**Kick-off: ultrasonic generator for the wedge bonder**

Our fine-wire bonder needs its own mains-powered generator to drive the piezo transducer. Customers buy it with the machine or as a service replacement. Plan on 300 a year.

**Output.** 5 VA into 22 ohms at 120 kHz, in bursts of up to 0.1 s, at most three a second. The centre frequency must be adjustable from outside by at least 4% each way, and the unit must follow the transducer's resonance over 2 kHz each way. Power is set by the bonder's 8-bit word. The operator must see ready, bonding, searching and fault at the front, and fire a test pulse there.

**Connections, all at the rear.** IEC 60320 C14 mains; 25-pin D-sub for the transducer, with a spring-latch hood; two 26-way ribbon connectors to the bonder. Plugs are pushed and pulled with up to 80 N (transducer), 60 N (mains) and 50 N (each ribbon). Nothing may bend for good.

**Mains.** 115 and 230 V, 50/60 Hz. The fuse must be changeable without opening the unit.

**Space.** It stands on a shelf in the bonder: 290 mm wide, 290 mm deep and 85 mm high, everything included except the plugs. Mass at most 3 kg, because one person lifts it in at arm's length.

**Surroundings.** Room air at 10 to 40 °C. Surfaces are wiped with isopropanol. Loose screws get left on top and must not fall inside. IP20. IEC 61010-1 applies, with at most 0.1 ohm from the inlet's earth pin to any metal that can be touched. It must survive 10 g shocks in its carton.

**Service.** With the unit open, a technician must reach every board and internal plug, and the unit must stay earthed.

**Cost.** Works cost of 400 euros a unit, with no more than 3,000 euros of dedicated tooling for the whole product.

The designer's answer:

**What 5 VA asks for**

5 VA into 22 ohms is √(5 × 22) = 10.5 V and 0.48 A. I drive it from a push-pull pair through a small step-up transformer, ten turns to twenty, on an E 25/13/7 ferrite core. The centre leg is 7.2 x 7.2 mm, so at 5.25 V the flux density is 5.25 / (4.44 × 120,000 × 10 × 52e-6) = 0.02 T, far from saturation.

At full power I estimate 22 W from the mains and about 1.05 A in a 24 V secondary. A 25 VA transformer gives 1.04 A. Bursts fill 30% of the time at most, so their heating current is about 1.05 × √0.3 = 0.58 A; the smaller idle current comes on top. That settles 25 VA, but rules out a continuous tone. A switching supply would be lighter, but such supplies often run near 100 kHz, next to the band I have to measure in. I take a toroid with two primaries and a series-parallel selector for 115 and 230 V.

**Air in from below**

I expect the transistors and regulators to shed up to 9 W. The heat sink has 21 fins, 16 x 40 mm, or 0.027 m² of surface. In still air, at about 5 W/m²K, it would run 9 / (5 × 0.027) = 67 K above air that is already warm. With a fan, at about 20 W/m²K, that falls to 17 K. So there is a fan.

An 80 mm fan needs 80 mm, two 2 mm sheets and 4 mm feet, which is 88 mm in an 85 mm bay. A 60 mm fan fits a case 70 mm high. Since screws land on the top, the cover stays plain and air enters through 15 floor slots, 3 x 80 mm. A foam U between floor and main board leads it to a notch in the board, where it rises between the fins and leaves by the fan. The notch has 14 × 103 − 21 × 14 = 1,150 mm² free. The 4 mm gap under the feet, taken round the slot field, gives 446 × 4 = 1,780 mm², so the feet don't throttle it.

The sink is skived from flat bar, drilled, tapped and anodised. An extruded section would also work, but 300 lengths of 40 mm are 12 m a year, too little to pay for a die.

**Two shells and two rails**

An extruded sleeve 255 mm wide would need a large die for 72 m a year. A casting needs more tooling still. Two shells, laser-cut and folded, need neither. I split them 20 mm above the underside, so that with the cover off the board lies in a shallow tray.

The shells are 2 mm aluminium 5052-H32, which folds well. Their section is 1,246 mm², so over 240 mm they weigh about 0.8 kg. In 1.2 mm steel they would add about 0.6 kg and bring the unit to 2.95 kg, with almost nothing left of the 3 kg. They would also be less stiff: 210 × 1.2³ = 363 against 70 × 2³ = 560.

Something must bridge the seam, hold the panels and carry the transformer. A sawn 30 x 8 mm bar on each side does the first two, and the right one also carries the transformer. Three M3 screws a side enter it from the lower shell and three from the cover. One drilling pattern serves both sides. The lower shell's wall is straight only from 12 mm up, so the lower screws sit at 15 mm, only 3 mm above the rail's edge. That leaves 1.5 mm of metal below the thread. One screw taking the whole unit's 230 N at 10 g would load it in shear to 230 / (2 × 1.5 × 6) = 13 MPa, far below yield; the tightening torque has yet to be tried.

The cover's holes are 4 mm for M3, to take up the scatter of the folds. A 0.2 mm seam leaves room for powder on both edges.

**The crowded rear panel**

Fan, trimmer, signal connectors and mains parts share a panel of 250 x 65 mm. The fan sits on the sink's side and mains on the other. The fan hole leaves only 3 mm above and below it. With 80 N on the D-sub, and the panel taken as a beam between its two rail screws 241 mm apart, the left reaction is 35 N. At the fan's centre that gives 35 × 46.5 / (6 × 3² / 6) = 181 MPa. Flat 6061-T6 yields at about 240 MPa. A 2 mm panel would see 407 MPa on the same sum, so it is 3 mm.

The real panel does better, since the fan frame bridges the hole and a folded partition ties the panel to the floor. The partition also separates mains from signal wiring. Both panels are laser-cut, as they need no bends.

The toroid stands on edge behind the inlet. Lying flat it would take 60 mm of depth instead of 35 mm plus 5 mm of pad and bracket, and the main board would lose the difference. One M4 screw, thread-locked, holds it to an angle bracket on the right rail.

At the front, four lamps and the test button sit on a small board on standoffs. The button ends 1 mm inside the case edge, so a flat surface can't press it.

**Bought parts and building it**

Fan, guard, inlet with switch and fuse drawer, selector, ten-turn trimmer, connectors, toroid and fasteners are catalogue parts. Studs are clinched in before powder coating, and earth faces are masked.

Spacers go on the lower shell first, then the rails, with the bracket already on the right one. The rear panel is fitted and soldered on the bench, lowered onto the floor studs and screwed on. Toroid, baffle and main board follow, then the front panel. Frequency and output are trimmed on a dummy load before the cover closes.

**Check against the brief**

- Space: met. 259.8 mm wide over screw heads, 255.5 mm deep with the ribbon latches upright, 74 mm high on its feet, against 290, 290 and 85 mm.
- Mass: met, 2.35 kg calculated, against 3 kg.
- Output, frequency trim, resonance tracking and power word: to be tested with a real transducer. I expect a trim range of 114 to 127 kHz.
- Burst duty: met on paper; even an idle current of 0.58 A too would give only √(0.58² + 0.58²) = 0.82 A, against 1.04 A.
- Both mains voltages: provided by the selector, to be tested.
- Lamps, test button and specified connectors: met.
- Fuse from outside: met, by a drawer in the inlet.
- Plug forces: to be tested. The panel sum stays below yield, but I expect about 1 mm of movement at the upper ribbon connector. The webs beside the ribbon connectors' screws are only 1.75 mm. Before release I must work out their stress, and the panel's twist with 50 N on the upper connector, 40 mm above the panel screws.
- 10 to 40 °C: to be tested. I expect the sink near 60 °C in 40 °C air.
- Screws on top: met. The top has no opening, and the gaps round the panels are 0.5 mm.
- IP20: met. The slots are 3 mm wide and the guard's gaps about 3 mm, against 12.5 mm.
- Isopropanol: powder coat chosen for it, to be tested.
- IEC 61010-1 and earth resistance: to be tested. The 220 mm cover lead adds 0.0175 × 0.22 / 0.75 = 0.005 ohm.
- 10 g in the carton: to be tested. The toroid then pulls with 38 N.
- Service: met. Six screws free the cover, which lies beside the unit on its earth lead. Both boards and all plugs are then within reach from above.
- Cost: not costed; quotes must show the 400 euros a unit and the 3,000 euros of tooling. Folded, laser-cut and sawn parts, one rail for both sides and catalogue parts serve it.

Three more points remain. The input ribbon lies close over three slots and covers about 300 mm² of the 3,600 mm² that all the slots have, which leaves far more than the notch's 1,150 mm². Air can slip past the ends of the foam along the side wall, through roughly 60 to 75 mm² at each end; the foam must be lengthened to the wall. And the unit mustn't be stood on its side: it would rest on two rows of screw heads 20 mm apart and topple at a touch. Side feet or a warning: the buyer has yet to be asked.

design.py (build123d, millimetres) builds the pieces and their assembly, and ends with product, the parts list, where each made piece names the folder of its shop programs. Its other words: bodies: what moves as one, the first standing still; joins: how the copies of a body hold; joints: a tree, each at 0 in the pose drawn; after: joints that move first; holds_by: the pair that keeps a setting, or hand, or load; cables: drawn only; order: each copy with the way it comes from, and how far; show: about six seconds of the product at work; comes_out: pulls right out; along: threaded on before the wire is fixed; in_place: wound, tied or threaded where it sits; yearly: how many are made in a year; spec: the ratings, loads, sizes and flows of such a product; harnesses: wires and cables with their ends, holds and runs, cut to length. Part 1 of 2:

FILE: design.py
"""Ultrasonic generator for a wire bonder: 120 kHz, 5 VA into 22 ohms, on 115 or 230 V."""
from math import cos, radians, sin

from build123d import *


# Sizes hold for the unit on its feet, seen from the rear: x to the right, y to the front, z up.
# Case
WIDTH, DEPTH, HEIGHT = 255, 240, 70
SHEET, CORNER, SEAM, SEAM_GAP = 2, 12, 20, 0.2  # two coats of powder fill the gap
PANEL, RECESS, PANEL_GAP, CUT_GAP, BUSH_GAP = 3, 4, 0.5, 0.3, 0.2
WALL_X, MID_Z = WIDTH / 2 - SHEET, HEIGHT / 2
SLOT_L, SLOT_W, SLOT_PITCH, SLOT_COUNT, SLOTS_AT = 80, 3, 10, 15, (-58, 130)
SIDE_Y, SHELL_SCREW_Z, COVER_SCREW_Z = (31, 120, 209), 15, 35  # alike on the left side
PANEL_SCREW_X, M3_LOOSE, M4_LOOSE = 120.5, 4, 5  # loose holes take up the scatter of the folds
FEET = [(x, y) for x in (-92, 92) for y in SIDE_Y[::2]]
LABEL, LABEL_T, LABEL_AT = (70, 32), 0.1, (45.5, 197.5)
M3_CLEAR, M4_CLEAR, THREAD_L = 3.4, 4.5, 8
PAN_HEAD = {3: (5.6, 2.4), 4: (8, 3.1)}  # ISO 7045: across, high
NUT = {3: (5.5, 2.4), 4: (7, 3.2)}  # ISO 4032: across flats, high
LOCK_COLLAR = {3: (2.6, 2.2, 1.6), 4: (3.3, 2.8, 1.8)}  # ISO 10511: radii, high

# Rear panel: x, height
FAN_AT, FAN, FAN_T, FAN_PITCH, FAN_HOLE, FAN_LEAD, GUARD_WIRE = (-74, MID_Z), 60, 25, 50, 59, -30, 1.4
POT_AT, POT_BUSH, POT_WASHER = (-29, 55), 9, 0.5
SELECTOR_AT, SELECTOR_BUSH, SELECTOR_FLAT, SELECTOR_L, SELECTOR_LUGS = (62, 56.5), 12, 5, 16, (6, 6, 2, 2)
INLET_AT, INLET_BODY, INLET_PITCH, INLET_FLANGE = (95.5, MID_Z), (27, 56, 24), 40, 3
ROCKER_UP, DRAWER_UP, C14_UP = 17, -1, -18.5
INLET_TABS = {"L": (-6, ROCKER_UP + 5), "N": (-6, ROCKER_UP - 5), "PE": (0, C14_UP)}
PORT_X = 15
HEADERS_AT, HEADER_BODY, HEADER_PITCH = [(PORT_X, 35.5), (PORT_X, 55.5)], (43.5, 8.5), 51
LATCH_X, LATCH_OUT, LATCH_OPEN = 20.5, 2.5, 60
DSUB_AT, DSUB_PITCH, DSUB_PIN, DSUB_FLANGE, PLATE_T = (PORT_X, 15.5), 47.04, 2.77, 0.8, 0.8  # IEC 60807-3, shell size 3
DSUB_BACK, DSUB_WINDOW, DSUB_WASHER = (41.3, 10.7), (42.3, 11.7), 0.4

# Front panel and lamp board
LAMP_BOARD, LAMP_X, LAMP_PLUG_X, BUTTON_X = (120, 30), (-42, -26, -10, 6), 20, 37
STANDOFF_X, STANDOFF_D, STANDOFF_L, PEG_PITCH = (-54, 54), 5.4, 8, 9

# Main board
PCB, PCB_HOLE, LEAD_PITCH, SPACER_L = 2, 3.5, 2.54, 8
SPACERS = [(-112, 60.5), (-112, 205), (0, 60.5), (0, 205), (112, 110), (112, 205)]
BOARD_OUTLINE = [(-116, 50), (40, 50), (40, 105), (116, 105), (116, 210), (-116, 210)]
INPUT_AT, OUTPUT_AT = (-54.5, 58), (PORT_X, 72)
PLUGS_AT = {"J1": (90, 115), "J2": (-27, 56), "J5": (-15, 66), "J6": (-14, 56), "J7": (-20, 196)}
SINK_AT, SINK_H, SINK_WALL, SINK_PITCH = (-97, 142), 40, 6, 90
FIN_L, FIN_T, FIN_PITCH, FIN_COUNT = 16, 1, 5, 21
SINK_L = (FIN_COUNT - 1) * FIN_PITCH + FIN_T
AIR_NOTCH_X = SINK_AT[0] - SINK_WALL / 2 - 2  # the board ends here under the fins
BAFFLE_X, BAFFLE_Y, BAFFLE_W = (-115, -5), (50, 210), 8
TAB_Y, TAB_Z, PAD_T, LEG_OUT = (-32.5, -12.5, 12.5, 32.5), 18, 0.25, 2.7  # TO-220 cases, their screws between fins
SINK_SCREWS = [(SINK_AT[0], SINK_AT[1] + side * SINK_PITCH / 2) for side in (-1, 1)]
LEGS_AT = [(SINK_AT[0] + SINK_WALL / 2 + PAD_T + LEG_OUT, SINK_AT[1] + y) for y in TAB_Y]
COIL_AT, COIL_Z, COIL_L, COIL_PINS = (-25, 128), 10, 15.6, (5.08, 20.32, 3, 2)  # on an E 25/13/7 core
FORMER, PRIMARY, SECONDARY = 9.2, 11.2, 14.4  # across each

# Mains transformer and its bracket
TOROID_X, TOROID_D, TOROID_L, TOROID_PAD, TOROID_INSERT = 80, 60, 35, 2, 14
MAINS_LEAD = (-12, -18)  # on the toroid's rear face
BRACKET_T, BRACKET_R, BRACKET_Y, BRACKET_Z = 3, 4, 100, (18, 56)
BRACKET_ARM, BRACKET_LEG = 62, 58
BRACKET_SCREWS = [(y, z) for y in (48, 80) for z in (24, 36)]
EARTH_AT, STUD_D, STUD_L, EARTH_WASHER, RING_T = (52, 47), 4, 12, 0.6, 0.8

# Partition between mains and signal wiring; it ties the rear panel to the floor
PARTITION_X, PARTITION_L, PARTITION_H, FLANGE_W, FLANGE_H = 45, 52, 62, 23, 43
TIE_AT, TIE_SLOT, TIE_PITCH = (48, 34), (2.5, 5), 8

# Flush-head studs; their heads lie under the powder
PANEL_STUDS, FOOT_STUDS = [(59, 16), (59, 37)], [(59, 34), (59, 52)]
FLOOR_STUD, FRONT_STUD, COVER_STUD, ARM_STUD = (62, 222), (-100, 50), (100, 130), (64, 44)

# Side rails of flat bar
RAIL_L, RAIL_H, RAIL_T = DEPTH - 2 * (RECESS + PANEL), 30, 8
RAIL_HOLES = [(y - DEPTH / 2, z - CORNER) for y, z in [(y, z) for y in SIDE_Y for z in (SHELL_SCREW_Z, COVER_SCREW_Z)] + BRACKET_SCREWS]
RAIL_END_HOLE = (PANEL_SCREW_X - WALL_X, SHELL_SCREW_Z - CORNER)
BRACKET_X = WALL_X - RAIL_T

ON = (Align.CENTER, Align.CENTER, Align.MIN)
UNDER = (Align.CENTER, Align.CENTER, Align.MAX)


def pair(pitch):
    return GridLocations(pitch, 1, 2, 1)


# ---------------------------------------------------------------- made pieces

def channel(low, high, screw_z, screw_hole, studs):
    """The case's wall between two heights, with three screw holes a side."""
    with BuildPart() as wall:
        with BuildSketch(Plane.XZ):
            with Locations((0, MID_Z)):
                RectangleRounded(WIDTH, HEIGHT, CORNER)
                RectangleRounded(WIDTH - 2 * SHEET, HEIGHT - 2 * SHEET, CORNER - SHEET, mode=Mode.SUBTRACT)
            with Locations((0, (low + high) / 2)):
                Rectangle(2 * WIDTH, high - low, mode=Mode.INTERSECT)
        extrude(amount=-DEPTH)
        with Locations(*[Location((0, y, screw_z), (0, 90, 0)) for y in SIDE_Y]):
            Hole(screw_hole / 2)
        with Locations(*studs):
            Hole(STUD_D / 2)
    return wall.part


def make_bottom_shell():
    with BuildPart() as shell:
        add(channel(0, SEAM, SHELL_SCREW_Z, M3_CLEAR, FOOT_STUDS + [FLOOR_STUD]))
        with BuildSketch():
            with Locations(SLOTS_AT), GridLocations(1, SLOT_PITCH, 1, SLOT_COUNT):
                Rectangle(SLOT_L, SLOT_W)
            with Locations(*SPACERS):
                Circle(M3_CLEAR / 2)
        extrude(amount=SHEET, mode=Mode.SUBTRACT)
    return shell.part


def make_cover():
    return channel(SEAM + SEAM_GAP, HEIGHT, COVER_SCREW_Z, M3_LOOSE, [COVER_STUD])  # plain top


def make_side_rail():
    """Origin at the lower edge of the face that lies on the wall."""
    with BuildPart() as rail:
        Box(RAIL_T, RAIL_L, RAIL_H, align=(Align.MAX, Align.CENTER, Align.MIN))
        with Locations(*[Location((0, y, z), (0, 90, 0)) for y, z in RAIL_HOLES]):
            Hole(1.5)
        x, z = RAIL_END_HOLE
        with Locations(*[Location((x, end * RAIL_L / 2, z), (-90 * end, 0, 0)) for end in (-1, 1)]):
            Hole(1.5, THREAD_L)
            Hole(1.25, THREAD_L + 2)
    return rail.part


def panel_blank():
    """Outer face at z = 0."""
    with BuildPart() as panel:
        with BuildSketch():
            inset = SHEET + PANEL_GAP
            with Locations((0, MID_Z)):
                RectangleRounded(WIDTH - 2 * inset, HEIGHT - 2 * inset, CORNER - inset)
            with Locations((0, SHELL_SCREW_Z)), pair(2 * PANEL_SCREW_X):
                Circle(M3_LOOSE / 2, mode=Mode.SUBTRACT)
        extrude(amount=-PANEL)
    return panel.part


def selector_section(gap=0):  # the flat keeps the selector from twisting its mains wires
    with BuildSketch() as section:
        Circle(SELECTOR_BUSH / 2 + gap)
        split(bisect_by=Plane.YZ.offset(SELECTOR_FLAT + gap), keep=Keep.BOTTOM)
    return section.sketch


def make_rear_panel(tapped=True):
    with BuildPart() as panel:
        add(panel_blank())
        with BuildSketch():
            with Locations(FAN_AT):
                Circle(FAN_HOLE / 2)
                with GridLocations(FAN_PITCH, FAN_PITCH, 2, 2):
                    Circle(M4_CLEAR / 2)
            with Locations(POT_AT):
                Circle(POT_BUSH / 2 + BUSH_GAP)
            with Locations(SELECTOR_AT):
                add(selector_section(BUSH_GAP))
            for places, size in (([INLET_AT], INLET_BODY), (HEADERS_AT, HEADER_BODY)):
                with Locations(*places):
                    RectangleRounded(size[0] + 2 * CUT_GAP, size[1] + 2 * CUT_GAP, 0.5)
            with Locations(*HEADERS_AT), pair(HEADER_PITCH):
                Circle(M3_CLEAR / 2)
            with Locations(DSUB_AT):
                RectangleRounded(*DSUB_WINDOW, 2)
                SlotCenterToCenter(DSUB_PITCH, M3_CLEAR)
            with Locations(*PANEL_STUDS):
                Circle(STUD_D / 2)
        extrude(amount=-PANEL, mode=Mode.SUBTRACT)
        if tapped:
            with Locations(INLET_AT), pair(INLET_PITCH):
                Hole(1.5)
    return panel.part


def make_front_panel():
    with BuildPart() as panel:
        add(panel_blank())
        for places, d in ((LAMP_X, 6), ([BUTTON_X], 10), (STANDOFF_X, STANDOFF_D)):
            with Locations(*[(x, MID_Z) for x in places]):
                Hole(d / 2)
        with Locations(FRONT_STUD):
            Hole(STUD_D / 2)
    return panel.part


def make_transformer_bracket():
    """Origin under the outer corner; the leg lies on the rail, the arm carries the toroid."""
    with BuildPart() as bracket:
        with BuildSketch(Plane.XY.offset(BRACKET_Z[0])) as section:
            Rectangle(BRACKET_ARM, BRACKET_T, align=Align.MAX)
            Rectangle(BRACKET_T, BRACKET_LEG, align=Align.MAX)
            fillet(section.vertices().sort_by_distance((-BRACKET_T, -BRACKET_T))[0], BRACKET_R)
            fillet(section.vertices().sort_by_distance((0, 0))[0], BRACKET_R + BRACKET_T)
        extrude(amount=BRACKET_Z[1] - BRACKET_Z[0])
        for places, d in ((BRACKET_SCREWS, M3_CLEAR), ([EARTH_AT], STUD_D)):
            with Locations(*[Location((0, y - BRACKET_Y, z), (0, 90, 0)) for y, z in places]):
                Hole(d / 2)
        for (x, z), d in (((TOROID_X, MID_Z), M4_CLEAR), (ARM_STUD, STUD_D)):
            with Locations(Location((x - BRACKET_X, 0, z), (90, 0, 0))):
                Hole(d / 2)
    return bracket.part


def make_partition():
    """Origin where the planes of its wall, the rear panel and the floor meet."""
    bend = 2 * SHEET
    with BuildSketch() as flange:
        with Locations((bend, bend)):
            Circle(bend)
            Circle(SHEET, mode=Mode.SUBTRACT)
        Rectangle(bend, bend, align=Align.MIN, mode=Mode.INTERSECT)
        with Locations((bend, 0)):
            Rectangle(FLANGE_W - bend, SHEET, align=Align.MIN)
    with BuildPart() as partition:
        with Locations((0, bend, bend)):
            Box(SHEET, PARTITION_L - bend, PARTITION_H - bend, align=Align.MIN)
        for plane, length in ((Plane.XY.offset(bend + SHEET), FLANGE_H), (Plane.XZ.offset(-PARTITION_L), PARTITION_L)):
            with BuildSketch(plane):
                add(flange.sketch)
            extrude(amount=length - bend - SHEET)
        with Locations((-PARTITION_X, -RECESS - PANEL, -SHEET)):
            with Locations(*FOOT_STUDS, *[Location((x, 0, z), (90, 0, 0)) for x, z in PANEL_STUDS]):
                Hole(M4_LOOSE / 2)
            with Locations((PARTITION_X, *TIE_AT)), GridLocations(1, TIE_PITCH, 1, 2):
                Box(bend, *TIE_SLOT, mode=Mode.SUBTRACT)
    return partition.part


def make_heat_sink():
    with BuildPart() as sink:
        with BuildSketch():
            Rectangle(SINK_WALL, SINK_L)
            with Locations((-(SINK_WALL + FIN_L) / 2, 0)), GridLocations(1, FIN_PITCH, 1, FIN_COUNT):
                Rectangle(FIN_L, FIN_T)
        extrude(amount=SINK_H)
        with Locations(*[Location((0, y, TAB_Z), (0, 90, 0)) for y in TAB_Y]):
            Hole(1.5)
        with Locations(Rot(180, 0, 0)), GridLocations(1, SINK_PITCH, 1, 2):
            Hole(1.5, THREAD_L)
            Hole(1.25, THREAD_L + 2)
    return sink.part


def make_air_baffle():
    """Shuts the room under the board on three sides, so that the air from the slots rises between the fins."""
    (left, right), (rear, front) = BAFFLE_X, BAFFLE_Y
    with BuildPart() as baffle:
        with BuildSketch():
            with Locations((left, (rear + front) / 2)):
                Rectangle(right - left, front - rear, align=(Align.MIN, Align.CENTER))
                Rectangle(right - left - BAFFLE_W, front - rear - 2 * BAFFLE_W, align=(Align.MIN, Align.CENTER), mode=Mode.SUBTRACT)
            with Locations(SPACERS[1]):
                Rectangle(8, 12, mode=Mode.SUBTRACT)
        extrude(amount=SPACER_L)
    return baffle.part


def make_main_board():
    with BuildPart() as board:
        with BuildSketch() as outline:
            Polygon(*BOARD_OUTLINE, align=None)
            with Locations((AIR_NOTCH_X, SINK_AT[1])):
                Rectangle(FIN_L, SINK_L + 2, align=(Align.MAX, Align.CENTER), mode=Mode.SUBTRACT)
            fillet(outline.vertices(), 2)
        extrude(amount=PCB)
        with Locations(*SPACERS, *SINK_SCREWS):
            Hole(PCB_HOLE / 2)
        with Locations(*LEGS_AT), GridLocations(1, LEAD_PITCH, 1, 3):
            Hole(0.55)
        with Locations(COIL_AT), GridLocations(*COIL_PINS):
            Hole(0.55)
    return board.part


def make_lamp_board():
    with BuildPart() as board:
        with BuildSketch():
            RectangleRounded(*LAMP_BOARD, 2)
        extrude(amount=PCB)
        with Locations(*[(x, 0) for x in STANDOFF_X]):
            Hole(PCB_HOLE / 2)
        with Locations(*[(x, 0) for x in LAMP_X]), pair(LEAD_PITCH):
            Hole(0.45)
        with Locations((BUTTON_X, 0)), GridLocations(1, PEG_PITCH, 1, 2):
            Hole(1)
    return board.part


def winding(inside, outside):
    with BuildPart() as coil:
        with BuildSketch(Plane.XZ):
            RectangleRounded(outside, outside, 1 + (outside - FORMER) / 2)
            RectangleRounded(inside, inside, 1 + (inside - FORMER) / 2, mode=Mode.SUBTRACT)
        extrude(amount=COIL_L / 2, both=True)
    return coil.part


def make_primary_winding():
    return winding(FORMER, PRIMARY)


def make_secondary_winding():
    return winding(PRIMARY, SECONDARY)


def make_rating_label():
    with BuildPart() as label:
        with BuildSketch():
            RectangleRounded(*LABEL, 2)
        extrude(amount=-LABEL_T)
    return label.part


# ---------------------------------------------------------------- bought parts
# Panel parts have the panel's outer face at z = 0

def cross_recess(d):
    with BuildPart() as recess:
        Box(d, d / 4, d, align=UNDER)
        Box(d / 4, d, d, align=UNDER)
        Cone(d / 6, d / 2, 0.55 * d, align=UNDER, mode=Mode.INTERSECT)
    return recess.part


def make_screw(d, length):
    across, high = PAN_HEAD[d]
    with BuildPart() as screw:
        Cylinder(across / 2, high, align=ON)
        fillet(screw.edges().sort_by(Axis.Z)[-1], high / 2)
        Cylinder(d / 2, length, align=UNDER)
        with Locations((0, 0, high)):
            add(cross_recess(d), mode=Mode.SUBTRACT)
    return screw.part


def make_inlet_screw():
    with BuildPart() as screw:
        Cone(1.5, 2.8, 1.3, align=UNDER)
        Cylinder(1.5, 8, align=UNDER)
        add(cross_recess(3), mode=Mode.SUBTRACT)
    return screw.part


def make_nut(d, flats, high):
    with BuildPart() as nut:
        with BuildSketch():
            RegularPolygon(flats / 2, 6, major_radius=False)
            Circle(d / 2, mode=Mode.SUBTRACT)
        extrude(amount=high)
    return nut.part


def make_lock_nut(d):
    with BuildPart() as nut:
        add(make_nut(d, *NUT[d]))
        with Locations((0, 0, NUT[d][1])):
            Cone(*LOCK_COLLAR[d], align=ON)
        Hole(d / 2)
    return nut.part


def make_bush(bore, *steps):
    """Washers, bushes and clinch parts; a step is (diameter, from z, to z)."""
    with BuildPart() as bush:
        for d, low, high in steps:
            with Locations((0, 0, low)):
                Cylinder(d / 2, high - low, align=ON)
        if bore:
            Hole(bore / 2)
    return bush.part


def make_foot():
    with BuildPart() as foot:
        Cone(5.45, 6.5, 4, align=UNDER)
    return foot.part


def make_fan():
    with BuildPart() as fan:
        with BuildSketch():
            RectangleRounded(FAN, FAN, 4)
            Circle(FAN / 2 - 1, mode=Mode.SUBTRACT)
            with GridLocations(FAN_PITCH, FAN_PITCH, 2, 2):
                Circle(M4_CLEAR / 2, mode=Mode.SUBTRACT)
        extrude(amount=-FAN_T)
        with PolarLocations(22, 4, FAN_LEAD):
            Box(16, 4.4, 4, align=UNDER)
        with PolarLocations(26, 1, FAN_LEAD):
            Box(24, 3.2, 2.8, align=UNDER, mode=Mode.SUBTRACT)
        Cylinder(15, 4, align=UNDER)
        Cylinder(4, 20, align=UNDER)
    return fan.part


def make_fan_rotor():
    with BuildPart() as rotor:
        with PolarLocations(20, 7):
            Box(18, 20, 1, rotation=(45, 0, 0))
        Cylinder(15, 18)
        Cylinder(FAN / 2 - 2, 18, mode=Mode.INTERSECT)
        with Locations((0, 0, 9)):
            Hole(4.05, 15.1)
    return rotor.part


def make_fan_guard():
    r, eye, reach = GUARD_WIRE / 2, 2.9, FAN_PITCH / 2 ** 0.5
    with BuildPart() as hairpin:
        with BuildLine():
            Line((14, eye), (reach, eye))
            ThreePointArc((reach, eye), (reach + eye, 0), (reach, -eye))
            Line((reach, -eye), (14, -eye))
        with BuildSketch(Plane((14, eye, 0), x_dir=(0, 0, -1), z_dir=(1, 0, 0))):
            Circle(r)
        sweep()
    with BuildPart() as guard:
        with Locations((0, 0, 1.5 * r)):
            Cylinder(15.5, 0.8, align=ON)
            Cone(12.5, 10, 2.2, align=ON)
        with Locations((0, 0, r)), PolarLocations(0, 4, 45):
            add(hairpin.part)
        with Locations((0, 0, 2.5 * r)):
            for radius in (19.5, 24, 28.5):
                Torus(radius, r)
    return guard.part


def make_mains_inlet():
    with BuildPart() as inlet:
        with BuildSketch() as flange:
            Polygon((26, 0), (14, 32.5), (-14, 32.5), (-26, 0), (-14, -32.5), (14, -32.5), align=None)
            fillet(flange.vertices(), 5)
        extrude(amount=INLET_FLANGE)
        with BuildSketch():
            RectangleRounded(28, 62, 3)
        extrude(amount=INLET_FLANGE + 1)
        Box(*INLET_BODY, align=UNDER)
        with Locations((0, 0, INLET_FLANGE)), pair(INLET_PITCH):
            CounterSinkHole(1.6, 2.8, counter_sink_angle=90)
        with Locations((0, ROCKER_UP, INLET_FLANGE + 2)):
            Box(25, 19, 1, align=UNDER)
            Box(20, 14.5, 11, align=UNDER, mode=Mode.SUBTRACT)
        with Locations((0, DRAWER_UP, INLET_FLANGE + 1)):
            Box(24.4, 13.4, 20, align=UNDER, mode=Mode.SUBTRACT)
        with BuildSketch(Plane((0, C14_UP, INLET_FLANGE + 1))) as mouth:  # IEC 60320 C14
            Rectangle(24.4, 16.4)
            chamfer(mouth.vertices().group_by(Axis.Y)[0], 4.5)
            fillet(mouth.vertices(), 2)
        extrude(amount=-17, mode=Mode.SUBTRACT)
        for x, y, length in ((-7, 2, 12), (7, 2, 12), (0, -2, 15)):
            with Locations((x, C14_UP + y, INLET_FLANGE - 16)):
                Box(2, 4, length, align=ON)
        with Locations(*[(x, y, -INLET_BODY[2]) for x, y in INLET_TABS.values()]):
            Box(4.8, 0.8, 7, align=UNDER)
    return inlet.part


def make_mains_rocker():
    with BuildPart() as rocker:
        with BuildSketch(Plane.YZ):
            Polygon((-6, -3), (6, -3), (6.5, 2.6), (0, 3.4), (-5.7, 5.4), align=None)
        extrude(amount=9.9, both=True)
    return rocker.part


def make_fuse_drawer():  # one block with its time-lag fuse
    with BuildPart() as drawer:
        Box(24, 13, 20, align=UNDER)
        with Locations((0, -6.5, 0)):
            Box(8, 2.4, 2, align=UNDER, mode=Mode.SUBTRACT)
    return drawer.part


def make_voltage_selector():
    with BuildPart() as selector:
        Cylinder(7.75, 2.5, align=ON)
        fillet(selector.edges().sort_by(Axis.Z)[-1], 0.8)
        extrude(selector_section(), amount=-SELECTOR_L)
        with Locations((0, 0, 2.5)):
            Hole(4.55, 6)
        with Locations((0, 0, -SELECTOR_L)), GridLocations(*SELECTOR_LUGS):
            Box(2.8, 0.5, 6, align=UNDER)
    return selector.part


def make_potentiometer():
    """Origin on the shoulder under its bush."""
    with BuildPart() as pot:
        Cylinder(11, 18.5, align=UNDER)
        Cylinder(POT_BUSH / 2, 8.5, align=ON)
        with Locations((0, 0, 8.5)):
            Hole(3.03, 8)
        with Locations((0, -6, -18.5)), GridLocations(4, 1, 3, 1):
            Box(2, 0.5, 4, align=UNDER)
    return pot.part


def make_slotted_shaft(d, length):
    with BuildPart() as shaft:
        Cylinder(d / 2, length, align=UNDER)
        Box(1, d, 1.5, align=UNDER, mode=Mode.SUBTRACT)
    return shaft.part


def make_ribbon_header():  # IEC 60603-13, 26 ways
    with BuildPart() as header:
        with Locations((0, 0, -PANEL)):
            Box(HEADER_PITCH + 7, HEADER_BODY[1], 5, align=UNDER)
        with Locations((0, 0, 6.5)):
            Box(*HEADER_BODY, 18.5, align=UNDER)
            Box(38.4, 6.4, 6.5, align=UNDER, mode=Mode.SUBTRACT)
            with pair(2 * LATCH_X - 2.6):
                Box(6.6, 3.2, 8.5, align=UNDER, mode=Mode.SUBTRACT)
            with Locations((0, HEADER_BODY[1] / 2)):
                Box(4.2, 3, 6.5, align=UNDER, mode=Mode.SUBTRACT)
                with pair(27):
                    Box(6, 1, 6.5, align=UNDER, mode=Mode.SUBTRACT)
        with GridLocations(LEAD_PITCH, LEAD_PITCH, 13, 2):
            Box(0.64, 0.64, 6, align=ON)
        with pair(HEADER_PITCH):
            Hole(1.5)
    return header.part


def make_header_latch():
    """Origin on its pivot; the hook points to -x, over a plug 14.5 high with its strain relief, and the heel lifts the plug out."""
    with BuildPart() as latch:
        Cylinder(1.2, 3, rotation=(90, 0, 0))
        Box(2.4, 3, 12, align=ON)
        with BuildSketch(Plane.XZ):
            Polygon((1, 0), (-1, 0), (-1, -LATCH_OUT), (-3, -LATCH_OUT), (-3, -3.4), (1, -3.8), align=None)
        extrude(amount=1.5, both=True)
        with BuildSketch(Plane.XZ):
            Polygon((-3, 12), (1.2, 12), (1.2, 17), (-0.5, 17), (-3, 13), align=None)
        extrude(amount=3, both=True)
    return latch.part


def make_transducer_connector():  # IEC 60807-3, 25 pins
    with BuildPart() as dsub:
        with BuildSketch():
            RectangleRounded(53, 12.5, 1)
            with pair(DSUB_PITCH):
                Circle(1.6, mode=Mode.SUBTRACT)
        extrude(amount=DSUB_FLANGE)
        with BuildSketch(Plane.XY.offset(DSUB_FLANGE)) as shell:
            Trapezoid(40.8, 9.2, 80, rotation=180)
            fillet(shell.vertices(), 2.8)
            offset(amount=-0.4, mode=Mode.SUBTRACT)
        extrude(amount=5.9)
        with BuildSketch():
            RectangleRounded(*DSUB_BACK, 2.5)
        extrude(amount=-3)
        with BuildSketch():
            RectangleRounded(38, 8, 2)
        extrude(amount=-4.5)
        for y, count in ((1.42, 13), (-1.42, 12)):
            with Locations((0, y, -8)), GridLocations(DSUB_PIN, 1, count, 1):
                Cylinder(0.5, 14, align=ON)
    return dsub.part


def make_latch_plate():
    """Origin on its screw; it mates with a spring-latch hood, whose spring catches in the window of the upright."""
    with BuildPart() as plate:
        with Locations((2.6, 0)):
            Box(11.8, 13, PLATE_T, align=ON)
        with Locations((8.5 - PLATE_T / 2, 0)):
            Box(PLATE_T, 13, 5.5, align=ON)
            with Locations((0, 0, 3)):
                Box(PLATE_T, 6, 2.5, mode=Mode.SUBTRACT)
        Hole(1.6)
        with Locations((3.2, 4), (3.2, -4)):
            Hole(0.8)
    return plate.part


def make_mains_transformer():  # with a potted centre
    with BuildPart() as toroid:
        Cylinder(TOROID_D / 2, TOROID_L, align=ON)
        fillet(toroid.edges().filter_by(GeomType.CIRCLE), 6)
        with Locations(Rot(180, 0, 0)):
            Hole(2, TOROID_INSERT)
    return toroid.part


def make_to220():  # JEDEC TO-220; origin on the board under the tab's back
    with BuildPart() as case:
        with Locations((0, 0, TAB_Z - 12.8)):
            Box(1.3, 10, 15.6, align=(Align.MIN, Align.CENTER, Align.MIN))
            Box(4.5, 10, 9.2, align=(Align.MIN, Align.CENTER, Align.MIN))
        with Locations((LEG_OUT, 0, -3)), GridLocations(1, LEAD_PITCH, 1, 3):
            Box(0.5, 0.8, 9, align=ON)
        with Locations(Location((0, 0, TAB_Z), (0, 90, 0))):
            Hole(1.9)
    return case.part


def make_thermal_pad():
    with BuildPart() as pad:
        with BuildSketch(Plane.YZ):
            with Locations((0, TAB_Z - 4.5)):
                Rectangle(13, 19)
            with Locations((0, TAB_Z)):
                Circle(1.6, mode=Mode.SUBTRACT)
        extrude(amount=PAD_T)
    return pad.part


def make_coil_former():
    with BuildPart() as former:
        with BuildSketch(Plane.XZ):
            RectangleRounded(FORMER, FORMER, 1)
        extrude(amount=COIL_L / 2, both=True)
        with GridLocations(1, COIL_L + 1, 1, 2):
            Box(17.4, 1, 17.4)
        Box(7.4, 20, 7.4, mode=Mode.SUBTRACT)
        with Locations((0, 0, -COIL_Z)):
            with GridLocations(1, COIL_PINS[1], 1, 2):
                Box(17.4, 4, 4, align=ON)
            with GridLocations(*COIL_PINS):
                Cylinder(0.4, 3, align=UNDER)
    return former.part


def make_ferrite_core():  # E 25/13/7
    with BuildPart() as core:
        with BuildSketch():
            Rectangle(25, 12.5, align=(Align.CENTER, Align.MIN))
            with pair(12.5):
                Rectangle(5.3, 8.85, align=(Align.CENTER, Align.MIN), mode=Mode.SUBTRACT)
        extrude(amount=3.6, both=True)
    return core.part


def make_lamp():
    with BuildPart() as lamp:
        Cylinder(2.5, 8.6, align=ON)
        fillet(lamp.edges().sort_by(Axis.Z)[-1], 2.4)
        Cylinder(2.9, 1, align=ON)
        with pair(LEAD_PITCH):
            Box(0.5, 0.5, 4, align=UNDER)
    return lamp.part


def make_test_switch():
    with BuildPart() as switch:
        Box(12, 12, 4, align=ON)
        with Locations((0, 0, 4)):
            Hole(4.55, 2.5)
        with GridLocations(1, PEG_PITCH, 1, 2):
            Cylinder(0.9, 1.5, align=UNDER)
    return switch.part

# ---------------------------------------------------------------- places
CASE = Plane((0, 0, WIDTH / 2 + PAN_HEAD[3][1]), x_dir=(0, 0, 1), z_dir=(0, 1, 0)).location
RIGHT, LEFT, FORE, AFT, UP, DOWN = (0, 0, 1), (0, 0, -1), (1, 0, 0), (-1, 0, 0), (0, 1, 0), (0, -1, 0)
FLIP = Rot(180, 0, 0)
REAR = CASE * Pos(0, RECESS, 0) * Rot(90, 0, 0)
FRONT = CASE * Pos(0, DEPTH - RECESS, 0) * Rot(90, 180, 0)
LAMPS = FRONT * Pos(0, MID_Z, -STANDOFF_L)
BOARD = CASE * Pos(0, 0, SHEET + SPACER_L + PCB)
FAN_ON, SELECTOR, INLET, DSUB = (REAR * Pos(*place) for place in (FAN_AT, SELECTOR_AT, INLET_AT, DSUB_AT))
POT = REAR * Pos(*POT_AT, -PANEL - POT_WASHER)
STRUT = FAN_ON * Pos(0, 0, -PANEL - 1.4) * Rot(0, 0, FAN_LEAD)
HEADERS = [REAR * Pos(*place) for place in HEADERS_AT]
LATCHES = [header * Pos(LATCH_X, 0, LATCH_OUT) * Rot(0, LATCH_OPEN, 0) for header in HEADERS]
TABS = [BOARD * Pos(*SINK_AT) * Pos(SINK_WALL / 2 + PAD_T, y) for y in TAB_Y]
TAB_FACES = [tab * Pos(1.3, 0, TAB_Z) * Rot(0, 90, 0) for tab in TABS]
COIL = BOARD * Pos(*COIL_AT, COIL_Z)
TOROID = CASE * Pos(TOROID_X, BRACKET_Y - BRACKET_T - TOROID_PAD, MID_Z) * Rot(90, 0, 0)
*ON_BRACKET, EARTH = (CASE * Pos(BRACKET_X - BRACKET_T, y, z) * Rot(0, -90, 0) for y, z in BRACKET_SCREWS + [EARTH_AT])
BONDING = EARTH * Pos(0, 0, EARTH_WASHER + RING_T + NUT[4][1])
# Each stud from its head inward, and what its nut clamps: the sheet, then the partition or a ring terminal
STUDS = [*[(REAR * Pos(*place) * FLIP, PANEL + SHEET, 0) for place in PANEL_STUDS],
         *[(CASE * Pos(*place), 2 * SHEET, lug) for place, lug in zip(FOOT_STUDS, (RING_T, 0))],
         (CASE * Pos(*FLOOR_STUD), SHEET, RING_T), (FRONT * Pos(*FRONT_STUD) * FLIP, PANEL, RING_T),
         (CASE * Pos(*COVER_STUD, HEIGHT) * FLIP, SHEET, RING_T),
         (CASE * Pos(ARM_STUD[0], BRACKET_Y - BRACKET_T, ARM_STUD[1]) * Rot(-90, 0, 0), BRACKET_T, RING_T)]

if __name__ == "__main__":
    m3x5, m3x6, m3x8, m3x10 = (make_screw(3, length) for length in (5, 6, 8, 10))
    fan_screw, stud, lock_washer = make_screw(4, 40), make_bush(0, (STUD_D, 0, STUD_L)), make_bush(4.3, (8, 0, EARTH_WASHER))
    m3_nut, m4_nut, spacer = make_lock_nut(3), make_lock_nut(4), make_nut(3, 5.5, SPACER_L)
    rail, foot, header, latch, plate = make_side_rail(), make_foot(), make_ribbon_header(), make_header_latch(), make_latch_plate()
    to220, pad, core, lamp = make_to220(), make_thermal_pad(), make_ferrite_core(), make_lamp()
    tab_bush, standoff = make_bush(3.1, (6, 0, 1), (3.7, -1.2, 0)), make_bush(3, (STANDOFF_D, 0, STANDOFF_L))
    fan_corners = GridLocations(FAN_PITCH, FAN_PITCH, 2, 2).locations
    assembly = Compound(children=[
        CASE * make_bottom_shell(),  # Bottom shell-1
        CASE * make_cover(),  # Cover-1
        CASE * Pos(WALL_X, DEPTH / 2, CORNER) * rail,  # Side rail-1
        CASE * Pos(-WALL_X, DEPTH / 2, CORNER) * Rot(0, 0, 180) * rail,  # Side rail-2
        REAR * make_rear_panel(),  # Rear panel-1
        FRONT * make_front_panel(),  # Front panel-1
        CASE * Pos(*LABEL_AT) * make_rating_label(),  # Rating label-1
        *[CASE * Pos(*place) * foot for place in FEET],  # Foot
        *[CASE * Pos(side * WIDTH / 2, y, z) * Rot(0, 90 * side, 0) * m3x8
          for z in (SHELL_SCREW_Z, COVER_SCREW_Z) for side in (1, -1) for y in SIDE_Y],  # Side screw
        *[panel * Pos(side * PANEL_SCREW_X, SHELL_SCREW_Z) * m3x8 for panel in (REAR, FRONT) for side in (1, -1)],  # Panel screw
        *[CASE * Pos(*place) * FLIP * m3x6 for place in SPACERS],  # Floor screw
        *[CASE * Pos(*place, SHEET) * spacer for place in SPACERS],  # Spacer
        CASE * Pos(0, 0, SHEET) * make_air_baffle(),  # Air baffle-1
        CASE * Pos(PARTITION_X, RECESS + PANEL, SHEET) * make_partition(),  # Partition-1
        *[place * stud for place, _, _ in STUDS],  # Case stud
        *[place * Pos(0, 0, grip) * lock_washer for place, grip, _ in STUDS],  # Stud lock washer
        *[place * Pos(0, 0, grip + EARTH_WASHER + lug) * m4_nut for place, grip, lug in STUDS],  # Stud nut

        BOARD * Pos(0, 0, -PCB) * make_main_board(),  # Main board-1
        *[BOARD * Pos(*place) * m3x5 for place in SPACERS],  # Board screw
        BOARD * Pos(*SINK_AT) * make_heat_sink(),  # Heat sink-1
        *[BOARD * Pos(*place, -PCB) * FLIP * m3x8 for place in SINK_SCREWS],  # Sink screw
        TABS[0] * to220,  # NPN transistor-1
        TABS[1] * to220,  # PNP transistor-1
        TABS[2] * to220,  # Regulator 12 V-1
        TABS[3] * to220,  # Regulator 23 V-1
        *[tab * Pos(-PAD_T, 0) * pad for tab in TABS],  # Thermal pad
        *[face * tab_bush for face in TAB_FACES],  # Insulating bush
        *[face * Pos(0, 0, 1) * m3x8 for face in TAB_FACES],  # Tab screw
        COIL * make_coil_former(),  # Coil former-1
        COIL * make_primary_winding(),  # Primary winding-1
        COIL * make_secondary_winding(),  # Secondary winding-1
        *[COIL * Rot(0, 0, angle) * core for angle in (0, 180)],  # Ferrite core

        CASE * Pos(BRACKET_X, BRACKET_Y) * make_transformer_bracket(),  # Transformer bracket-1
        *[place * m3x8 for place in ON_BRACKET],  # Bracket screw
        TOROID * make_mains_transformer(),  # Mains transformer-1
        TOROID * make_bush(M4_CLEAR, (50, -TOROID_PAD, 0)),  # Transformer pad-1
        TOROID * Pos(0, 0, -TOROID_PAD - BRACKET_T) * FLIP * make_screw(4, 16),  # Transformer screw, thread lock-1
        EARTH * Pos(0, 0, -BRACKET_T) * make_bush(0, (STUD_D, 0, 15)),  # Earth stud-1
        EARTH * lock_washer,  # Earth lock washer-1
        BONDING * FLIP * make_nut(4, *NUT[4]),  # Earth nut-1
        BONDING * Pos(0, 0, RING_T) * m4_nut,  # Bonding nut-1

        FAN_ON * Pos(0, 0, -PANEL) * make_fan(),  # Fan-1
        FAN_ON * Pos(0, 0, -PANEL - 14) * make_fan_rotor(),  # Fan rotor-1
        FAN_ON * make_fan_guard(),  # Fan guard-1
        *[FAN_ON * corner * Pos(0, 0, GUARD_WIRE) * fan_screw for corner in fan_corners],  # Fan screw
        *[FAN_ON * corner * Pos(0, 0, -PANEL - FAN_T) * FLIP * m4_nut for corner in fan_corners],  # Fan nut
        INLET * make_mains_inlet(),  # Mains inlet-1
        INLET * Pos(0, ROCKER_UP, INLET_FLANGE) * make_mains_rocker(),  # Mains rocker-1
        INLET * Pos(0, DRAWER_UP, INLET_FLANGE + 1) * make_fuse_drawer(),  # Fuse drawer-1
        *[INLET * ear * Pos(0, 0, INLET_FLANGE) * make_inlet_screw() for ear in pair(INLET_PITCH)],  # Inlet screw
        SELECTOR * make_voltage_selector(),  # Voltage selector-1
        SELECTOR * Pos(0, 0, 2.5) * Rot(0, 0, -45) * make_slotted_shaft(9, 6),  # Selector rotor-1
        SELECTOR * Pos(0, 0, -PANEL) * FLIP * make_nut(SELECTOR_BUSH, 15, 3),  # Selector nut-1
        POT * make_potentiometer(),  # Potentiometer-1
        POT * Pos(0, 0, 12.5) * make_slotted_shaft(6, 12),  # Potentiometer shaft-1
        POT * make_bush(POT_BUSH + 0.3, (14, 0, POT_WASHER)),  # Potentiometer lock washer-1
        REAR * Pos(*POT_AT) * Rot(0, 0, 30) * make_nut(POT_BUSH, 11, 2),  # Potentiometer nut-1
        *[place * header for place in HEADERS],  # Ribbon header
        *[place * latch for place in LATCHES],  # Header latch
        *[place * ear * m3x8 for place in HEADERS for ear in pair(HEADER_PITCH)],  # Header screw
        DSUB * make_transducer_connector(),  # Transducer connector-1
        *[DSUB * Rot(0, 0, angle) * Pos(DSUB_PITCH / 2, 0, DSUB_FLANGE) * plate for angle in (180, 0)],  # Latch plate
        *[DSUB * ear * Pos(0, 0, DSUB_FLANGE + PLATE_T) * m3x10 for ear in pair(DSUB_PITCH)],  # Connector screw
        *[DSUB * ear * make_bush(3.2, (6, -PANEL - DSUB_WASHER, -PANEL)) for ear in pair(DSUB_PITCH)],  # Connector lock washer
        *[DSUB * ear * Pos(0, 0, -PANEL - DSUB_WASHER) * Rot(180, 0, 90) * m3_nut for ear in pair(DSUB_PITCH)],  # Connector nut

        *[FRONT * Pos(x, MID_Z) * FLIP * standoff for x in STANDOFF_X],  # Standoff
        LAMPS * Pos(0, 0, -PCB) * make_lamp_board(),  # Lamp board-1
        *[LAMPS * Pos(x, 0, -PCB) * FLIP * m3x6 for x in STANDOFF_X],  # Standoff screw
        LAMPS * Pos(LAMP_X[0], 0) * lamp,  # Ready LED-1
        LAMPS * Pos(LAMP_X[1], 0) * lamp,  # Bond LED-1
        LAMPS * Pos(LAMP_X[2], 0) * lamp,  # Scan LED-1
        LAMPS * Pos(LAMP_X[3], 0) * lamp,  # Error LED-1
        LAMPS * Pos(BUTTON_X, 0) * make_test_switch(),  # Test switch-1
        LAMPS * Pos(BUTTON_X, 0) * make_bush(0, (9, 2, 11)),  # Test button-1
    ])


# ---------------------------------------------------------------- product

def at(place, x=0, y=0, z=0):
    return [round(v, 2) for v in (place * Pos(x, y, z)).position]


def copies(name, last, first=1):
    return [f"{name}-{k}" for k in range(first, last + 1)]


def put(names, way, travel=20):
    return {"put": [names] if isinstance(names, str) else names, "from": way, "travel": travel}


def made(name, material, finish):
    return {name: {"folder": name.lower().replace(" ", "_"), "material": material, "finish": finish}}


def bought(what, finish, material, grams, *threads):
    return {"bought": what, "finish": finish, "material": material, "grams": grams, "threads": list(threads)}


def thread(male, d, pitch, start, end, x=0):
    return {"male": male, "d": d, "pitch": pitch, "from": [x, 0, start], "to": [x, 0, end]}


def end(on, by, place, out, **more):
    return {"on": on, "by": by, "at": place, "out": out, **more}


def plug(ref, **more):
    return {"board": "Main board-1", "ref": ref, **more}


def radial(angle):
    """A way square to the case's depth: 0 is right, 90 up."""
    return 0, sin(radians(angle)), cos(radians(angle))


def ring(k, out, row, **more):
    place, grip, _ = STUDS[k - 1]
    return end(f"Case stud-{k}", "ring M4", at(place, z=grip + EARTH_WASHER), out, row=row, **more)


def tape(x, y, z, along, **more):
    return {"by": "tape", "on": "Bottom shell-1", "at": at(CASE, x, y, SHEET + z), "along": along, **more}


def via(*points):
    return [at(CASE, *point) for point in points]


# The input ribbon runs under the board, pinched by the baffle, and rises round the rear edge; its two 45 degree folds are drawn as steps
RIBBON_X, RIBBON_Y, RIBBON_Z, FOLD_Z, BULGE, RISE_Y, PLUG_Z = 21, 81, 3, 9, 0.5, 46, 23.5
RIBBON_WAY = [(PORT_X, 26, HEADERS_AT[0][1]), (RIBBON_X, 34, 13), (RIBBON_X, 48, RIBBON_Z),
              (RIBBON_X, RIBBON_Y + BULGE, RIBBON_Z), (RIBBON_X + BULGE, RIBBON_Y, FOLD_Z),
              (INPUT_AT[0] - BULGE, RIBBON_Y, FOLD_Z), (INPUT_AT[0], RIBBON_Y + BULGE, RIBBON_Z),
              (INPUT_AT[0], RISE_Y, RIBBON_Z), (INPUT_AT[0], RISE_Y, PLUG_Z)]
GREY, ALUMINIUM, PE = "#d9d9d6 paint", "aluminium 5052-H32", "0.75 mm2 green-yellow"
FAN_UNIT = "fan 60 x 60 x 25, 24 V 1.2 W"
INLET_UNIT = "IEC 60320 C14 inlet 250 V with two-pole rocker switch and fuse 5 x 20, 1 A"
SELECTOR_UNIT = "series-parallel voltage selector switch 115/230 V with detent and 2.8 tabs"
POT_UNIT = "ten-turn wirewound potentiometer 1k"
HEADER_UNIT = "26-way panel IDC header with one ejector latch and M3 inserts"
SWITCH_UNIT = "tactile push switch 12 x 12 with round cap, 50 mA"
POWER_PARTS = ["NPN transistor-1", "PNP transistor-1", "Regulator 12 V-1", "Regulator 23 V-1"]
SELECTOR_PINS = {str(k): at(SELECTOR * lug, z=-22) for k, lug in enumerate(GridLocations(*SELECTOR_LUGS), 1)}
LEDS = {"Ready LED": "green", "Bond LED": "yellow", "Scan LED": "yellow", "Error LED": "red"}

product = {
    "name": "Wire bonder ultrasonic generator",
    "yearly": 300,
    "pieces": {
        **made("Bottom shell", ALUMINIUM, GREY),
        **made("Cover", ALUMINIUM, GREY),
        **made("Rear panel", "aluminium 6061-T6", GREY),
        **made("Front panel", "aluminium 6061-T6", GREY),
        **made("Transformer bracket", ALUMINIUM, "aluminium"),
        **made("Partition", ALUMINIUM, "aluminium"),
        **made("Air baffle", "foam", "black rubber"),
        **made("Side rail", "aluminium 6063-T6", "aluminium"),
        **made("Heat sink", "aluminium 6063-T6", "black anodised aluminium"),
        **made("Main board", "FR4", "#14452c plastic"),
        **made("Lamp board", "FR4", "#14452c plastic"),
        **made("Primary winding", "copper winding", "copper"),
        **made("Secondary winding", "copper winding", "copper"),
        **made("Rating label", "polyester film", "#bfc0c4 plastic"),
        **{f"{name} screw": {"bought": "ISO7045 M3x8"} for name in ("Side", "Panel", "Sink", "Tab", "Bracket", "Header")},
        **{f"{name} screw": {"bought": "ISO7045 M3x6"} for name in ("Floor", "Standoff")},
        "Board screw": {"bought": "ISO7045 M3x5"},
        "Connector screw": {"bought": "ISO7045 M3x10"},
        "Fan screw": {"bought": "ISO7045 M4x40"},
        "Transformer screw, thread lock": {"bought": "ISO7045 M4x16"},
        "Transformer pad": bought("neoprene mounting pad 50 x 2", "black rubber", "rubber CR", 5),
        "Inlet screw": bought("countersunk cross-recessed screw ISO 7046 M3x8 with locking patch", "zinc steel", "steel", 0.5, thread(True, 3, 0.5, -1.3, -8)),
        "Connector nut": {"bought": "ISO10511 M3"},
        **{f"{name} nut": {"bought": "ISO10511 M4"} for name in ("Fan", "Bonding", "Stud")},
        "Earth nut": {"bought": "ISO4032 M4"},
        "Earth stud": {"bought": "STUD M4x15"},
        "Case stud": {"bought": "STUD M4x12", "finish": GREY},
        **{f"{name} lock washer": bought("serrated lock washer DIN 6798 A 4.3", "zinc steel", "steel", 0.2) for name in ("Earth", "Stud")},
        "Connector lock washer": bought("serrated lock washer DIN 6798 A 3.2", "zinc steel", "steel", 0.06),
        "Standoff": bought("self-clinching standoff M3 x 8 with 5.4 shank", "zinc steel", "steel", 1, thread(False, 3, 0.5, 0, STANDOFF_L)),
        "Spacer": bought("hexagon spacer M3 x 8, tapped through", "brass", "brass", 1.3, thread(False, 3, 0.5, 0, SPACER_L)),
        "Foot": {"bought": "FOOT 13x4", "finish": "#4a4a50 rubber"},
        "NPN transistor": bought("transistor MJE15030, TO-220", "black plastic", "epoxy", 2),
        "PNP transistor": bought("transistor MJE15031, TO-220", "black plastic", "epoxy", 2),
        "Regulator 12 V": bought("regulator L7812, TO-220", "black plastic", "epoxy", 2),
        "Regulator 23 V": bought("regulator LM317, TO-220", "black plastic", "epoxy", 2),
        "Thermal pad": bought("insulating thermal pad TO-220", "grey rubber", "silicone", 0.1),
        "Insulating bush": bought("insulating bush TO-220", "white plastic", "PPS-GF40", 0.1),
        "Coil former": bought("coil former E 25, horizontal, 6 pins", "black plastic", "PBT-GF30 V0", 3),
        "Ferrite core": bought("ferrite core half E 25/13/7, ungapped", "dark grey plastic", "ceramic ferrite MnZn", 8),
        "Mains transformer": bought("toroidal safety transformer 2 x 115 V to 24 V, 25 VA, with thermal fuse and potted M4 insert",
                                    "black plastic", "copper", 390, thread(False, 4, 0.7, 0, TOROID_INSERT)),
        "Fan": bought(FAN_UNIT, "black plastic", "PBT-GF30 V0", 40),
        "Fan rotor": bought(FAN_UNIT, "black plastic", "PBT-GF30 V0", 20),
        "Fan guard": bought("wire finger guard 60 mm", "chrome", "steel", 14),
        "Mains inlet": bought(INLET_UNIT, "black plastic", "PA6 V0", 35),
        "Mains rocker": bought(INLET_UNIT, "black plastic", "PA6 V0", 2),
        "Fuse drawer": bought(INLET_UNIT, "black plastic", "PA6 V0", 4),
        "Voltage selector": bought(SELECTOR_UNIT, "black plastic", "PA6 V0", 6, thread(True, SELECTOR_BUSH, 1, 0, -SELECTOR_L)),
        "Selector rotor": bought(SELECTOR_UNIT, "black plastic", "PA6 V0", 1),
        "Selector nut": bought("panel nut M12 x 1", "black plastic", "PA6 V0", 0.4, thread(False, SELECTOR_BUSH, 1, 0, 3)),
        "Potentiometer": bought(POT_UNIT, "#2466c8 plastic", "PBT-GF30", 18, thread(True, POT_BUSH, 0.75, 0, 8.5)),
        "Potentiometer lock washer": bought("internal-tooth lock washer 9.3 x 14", "zinc steel", "steel", 0.3),
        "Potentiometer shaft": bought(POT_UNIT, "black plastic", "PBT-GF30", 1),
        "Potentiometer nut": bought("panel nut M9 x 0.75", "nickel", "brass", 0.7, thread(False, POT_BUSH, 0.75, 0, 2)),
        "Ribbon header": bought(HEADER_UNIT, "#b4b4b0 plastic", "PBT-GF30 V0", 9,
                                *[thread(False, 3, 0.5, -PANEL, -PANEL - 5, side * HEADER_PITCH / 2) for side in (-1, 1)]),
        "Header latch": bought(HEADER_UNIT, "#b4b4b0 plastic", "PBT-GF30 V0", 0.3),
        "Transducer connector": bought("D-sub 25 male connector with solder cups", "#b8a468 paint", "steel", 12),
        "Latch plate": bought("D-sub spring-latch plate", "zinc steel", "steel", 1.3),
        **{name: bought(f"{colour} LED, 5 mm, 2 V 3 mA", f"{colour} plastic", "epoxy", 0.3) for name, colour in LEDS.items()},
        "Test switch": bought(SWITCH_UNIT, "black plastic", "PA6", 1),
        "Test button": bought(SWITCH_UNIT, "dark grey plastic", "ABS", 0.5),
    },
    "bodies": {
        "case": ["Bottom shell-1"], "rotor": ["Fan rotor-1"], "rocker": ["Mains rocker-1"], "drawer": ["Fuse drawer-1"],
        "selector": ["Selector rotor-1"], "shaft": ["Potentiometer shaft-1"], "button": ["Test button-1"],
        "latch 1": ["Header latch-1"], "latch 2": ["Header latch-2"],
    },
    "joins": [
        *[[name, "Bottom shell-1", "glue"] for name in copies("Foot", 4) + ["Rating label-1", "Air baffle-1"]],
        # Standoffs and studs are clinched into the sheet before any powder
        *[[name, "Front panel-1", "press"] for name in copies("Standoff", 2)],
        ["Earth stud-1", "Transformer bracket-1", "press"],
        *[[f"Case stud-{k}", f"{name}-1", "press"]
          for k, name in enumerate(["Rear panel"] * 2 + ["Bottom shell"] * 3 + ["Front panel", "Cover", "Transformer bracket"], 1)],
        *[[name, "Main board-1", "solder"] for name in POWER_PARTS + ["Coil former-1"]],
        *[[f"{name}-1", "Lamp board-1", "solder"] for name in [*LEDS, "Test switch"]],
        # The windings are varnished on, and their ends, not drawn, are soldered to the former's pins
        *[[name, "Coil former-1", "glue"] for name in copies("Ferrite core", 2) + ["Primary winding-1"]],
        ["Secondary winding-1", "Primary winding-1", "glue"],
        ["Ferrite core-1", "Ferrite core-2", "glue"],
    ],
    # Springs, detents and stops lie inside the bought units; the test button springs back by itself
    "joints": [
        {"name": "fan", "type": "hinge", "on": "case", "moves": "rotor", "at": at(FAN_ON, z=-16), "axis": AFT},
        {"name": "power", "type": "hinge", "on": "case", "moves": "rocker", "at": at(INLET, 0, ROCKER_UP, INLET_FLANGE),
         "axis": RIGHT, "range": [0, 24], "holds_by": ["Mains rocker-1", "Mains inlet-1"]},
        {"name": "fuse", "type": "slide", "on": "case", "moves": "drawer", "at": at(INLET, 0, DRAWER_UP), "axis": AFT,
         "range": [0, 20], "comes_out": True, "holds_by": ["Fuse drawer-1", "Mains inlet-1"]},
        {"name": "voltage", "type": "hinge", "on": "case", "moves": "selector", "at": at(SELECTOR), "axis": AFT,
         "range": [0, 90], "holds_by": ["Selector rotor-1", "Voltage selector-1"]},
        {"name": "frequency", "type": "hinge", "on": "case", "moves": "shaft", "at": at(POT), "axis": AFT,
         "range": [-1800, 1800], "holds_by": ["Potentiometer shaft-1", "Potentiometer-1"]},
        {"name": "test", "type": "slide", "on": "case", "moves": "button", "at": at(LAMPS, BUTTON_X, 0, 3), "axis": AFT, "range": [0, 0.5]},
        *[{"name": f"latch {k}", "type": "hinge", "on": "case", "moves": f"latch {k}", "at": at(place), "axis": UP,
           "range": [-LATCH_OPEN, 0], "holds_by": [f"Header latch-{k}", f"Ribbon header-{k}"]}
          for k, place in enumerate(LATCHES, 1)],
    ],
    "order": [
        {"put": ["Bottom shell-1"]}, put(copies("Case stud", 5, 3), DOWN),
        put(copies("Spacer", 6), UP), put(copies("Floor screw", 6), DOWN),
        {"group": "output transformer", "steps": [
            {"put": ["Coil former-1"]},
            {"put": ["Primary winding-1"], "in_place": "wound"}, {"put": ["Secondary winding-1"], "in_place": "wound"},
            put("Ferrite core-1", FORE), put("Ferrite core-2", AFT)]},
        {"group": "power stage", "steps": [
            {"put": ["Heat sink-1"]}, put(copies("Thermal pad", 4), RIGHT), put(POWER_PARTS, RIGHT),
            put(copies("Insulating bush", 4), RIGHT), put(copies("Tab screw", 4), RIGHT)]},
        {"group": "board", "steps": [
            {"put": ["Main board-1"]}, put("@output transformer", UP), put("@power stage", UP, 30), put(copies("Sink screw", 2), DOWN)]},
        {"group": "supply", "steps": [
            {"put": ["Transformer bracket-1"]}, put("Case stud-8", AFT), put("Earth stud-1", RIGHT), put("Side rail-1", RIGHT),
            put(copies("Bracket screw", 4), LEFT, 70)]},
        put(["@supply"], UP, 70), put(copies("Side screw", 3), RIGHT),
        put("Side rail-2", UP, 70), put(copies("Side screw", 6, 4), LEFT),
        {"group": "rear", "steps": [
            {"put": ["Rear panel-1"]}, put(copies("Case stud", 2), AFT), put("Partition-1", FORE),
            put(copies("Stud lock washer", 2), FORE, 80), put(copies("Stud nut", 2), FORE, 80),
            put("Transducer connector-1", AFT), put(copies("Latch plate", 2), AFT),
            put(copies("Connector screw", 2), AFT), put(copies("Connector lock washer", 2), FORE), put(copies("Connector nut", 2), FORE),
            # A latch comes on its header and passes the cut-out shut
            put(copies("Ribbon header", 2), FORE, 30), put(copies("Header screw", 4), AFT), put(copies("Header latch", 2), AFT),
            put("Potentiometer lock washer-1", FORE), put(["Potentiometer-1", "Potentiometer shaft-1"], FORE, 30),
            put("Potentiometer nut-1", AFT, 30),
            put(["Voltage selector-1", "Selector rotor-1"], AFT, 50), put("Selector nut-1", FORE, 30),
            put(["Mains inlet-1", "Mains rocker-1", "Fuse drawer-1"], AFT, 60),
            put(copies("Inlet screw", 2), AFT, 30),
            put(["Fan-1", "Fan rotor-1"], FORE, 40), put("Fan guard-1", AFT, 30),
            put(copies("Fan screw", 4), AFT, 60), put(copies("Fan nut", 4), FORE)]},
        {"put": ["@rear"], "path": [[0, 12, 0], [-100, 0, 0]]}, put(copies("Panel screw", 2), AFT, 40),
        put(copies("Stud lock washer", 4, 3), UP, 70),
        put("Earth lock washer-1", LEFT), put("Earth nut-1", LEFT), put(copies("Stud nut", 4, 3), UP, 70), put("Bonding nut-1", LEFT),
        put("Transformer pad-1", UP, 70), put("Mains transformer-1", UP, 70), put("Transformer screw, thread lock-1", FORE),
        put("Air baffle-1", UP, 70), {"put": ["@board"], "path": [[0, 20, 0], [6, 0, 0], [0, 50, 0]]}, put(copies("Board screw", 6), UP, 70),
        {"group": "lamps", "steps": [
            {"put": ["Lamp board-1"]}, put([f"{name}-1" for name in LEDS], FORE), put(["Test switch-1", "Test button-1"], FORE)]},
        {"group": "front", "steps": [
            {"put": ["Front panel-1"]}, put("Case stud-6", FORE), put(copies("Standoff", 2), FORE),
            put("@lamps", AFT), put(copies("Standoff screw", 2), AFT), put("Stud lock washer-6", AFT)]},
        put("Stud lock washer-5", UP), put("Stud nut-5", UP),
        put("@front", FORE, 30), put(copies("Panel screw", 4, 3), FORE), put("Stud nut-6", AFT),
        # Gain and coarse frequency are trimmed here, on a dummy load, before the cover goes on
        put("Stud lock washer-8", FORE), put("Stud nut-8", FORE),
        {"group": "cover", "steps": [{"put": ["Cover-1"]}, put("Case stud-7", UP), put("Stud lock washer-7", DOWN, 60), put("Stud nut-7", DOWN, 60)]},
        put("@cover", UP, 60), put(copies("Side screw", 9, 7), RIGHT), put(copies("Side screw", 12, 10), LEFT),
        put(copies("Foot", 4) + ["Rating label-1"], DOWN),
    ],
    "harnesses": [
        # All soldering to panel parts is done on the bench, each wire hooked through its lug and covered with shrink tube
        {"name": "Earth", "after": "Inlet screw-2",
         "ends": {"inlet": end("Mains inlet-1", "solder", at(INLET, *INLET_TABS["PE"], -31), FORE),
                  "stud": end("Earth stud-1", "ring M4", at(EARTH, z=EARTH_WASHER), AFT, row=LEFT, after="Earth lock washer-1")},
         "runs": [["inlet", 60, *via((90, 44, 28), (96, 36, 38)), "stud"]],
         "wires": [["PE", "inlet.1", "stud.1", PE]]},
        {"name": "Rear bonding", "after": "Earth nut-1",
         "ends": {"stud": end("Earth stud-1", "ring M4", at(BONDING), AFT, row=LEFT), "floor": ring(3, RIGHT, UP)},
         "runs": [["stud", 70, "floor"]],
         "wires": [["PE", "stud.1", "floor.1", PE]]},
        {"name": "Front bonding", "after": "Stud lock washer-5",
         "ends": {"floor": ring(5, RIGHT, UP), "panel": ring(6, DOWN, AFT, after="Panel screw-4")},
         "runs": [["floor", 70, "panel"]],
         "wires": [["PE", "floor.1", "panel.1", PE]]},
        # Long enough to lay the cover beside the unit
        {"name": "Cover bonding", "after": "Stud lock washer-8",
         "ends": {"bracket": ring(8, UP, FORE), "cover": ring(7, FORE, DOWN)},
         "runs": [["bracket", 220, *via((62, 125, 58), (70, 195, 55), (100, 195, 58)), "cover"]],
         "wires": [["PE", "bracket.1", "cover.1", PE]]},
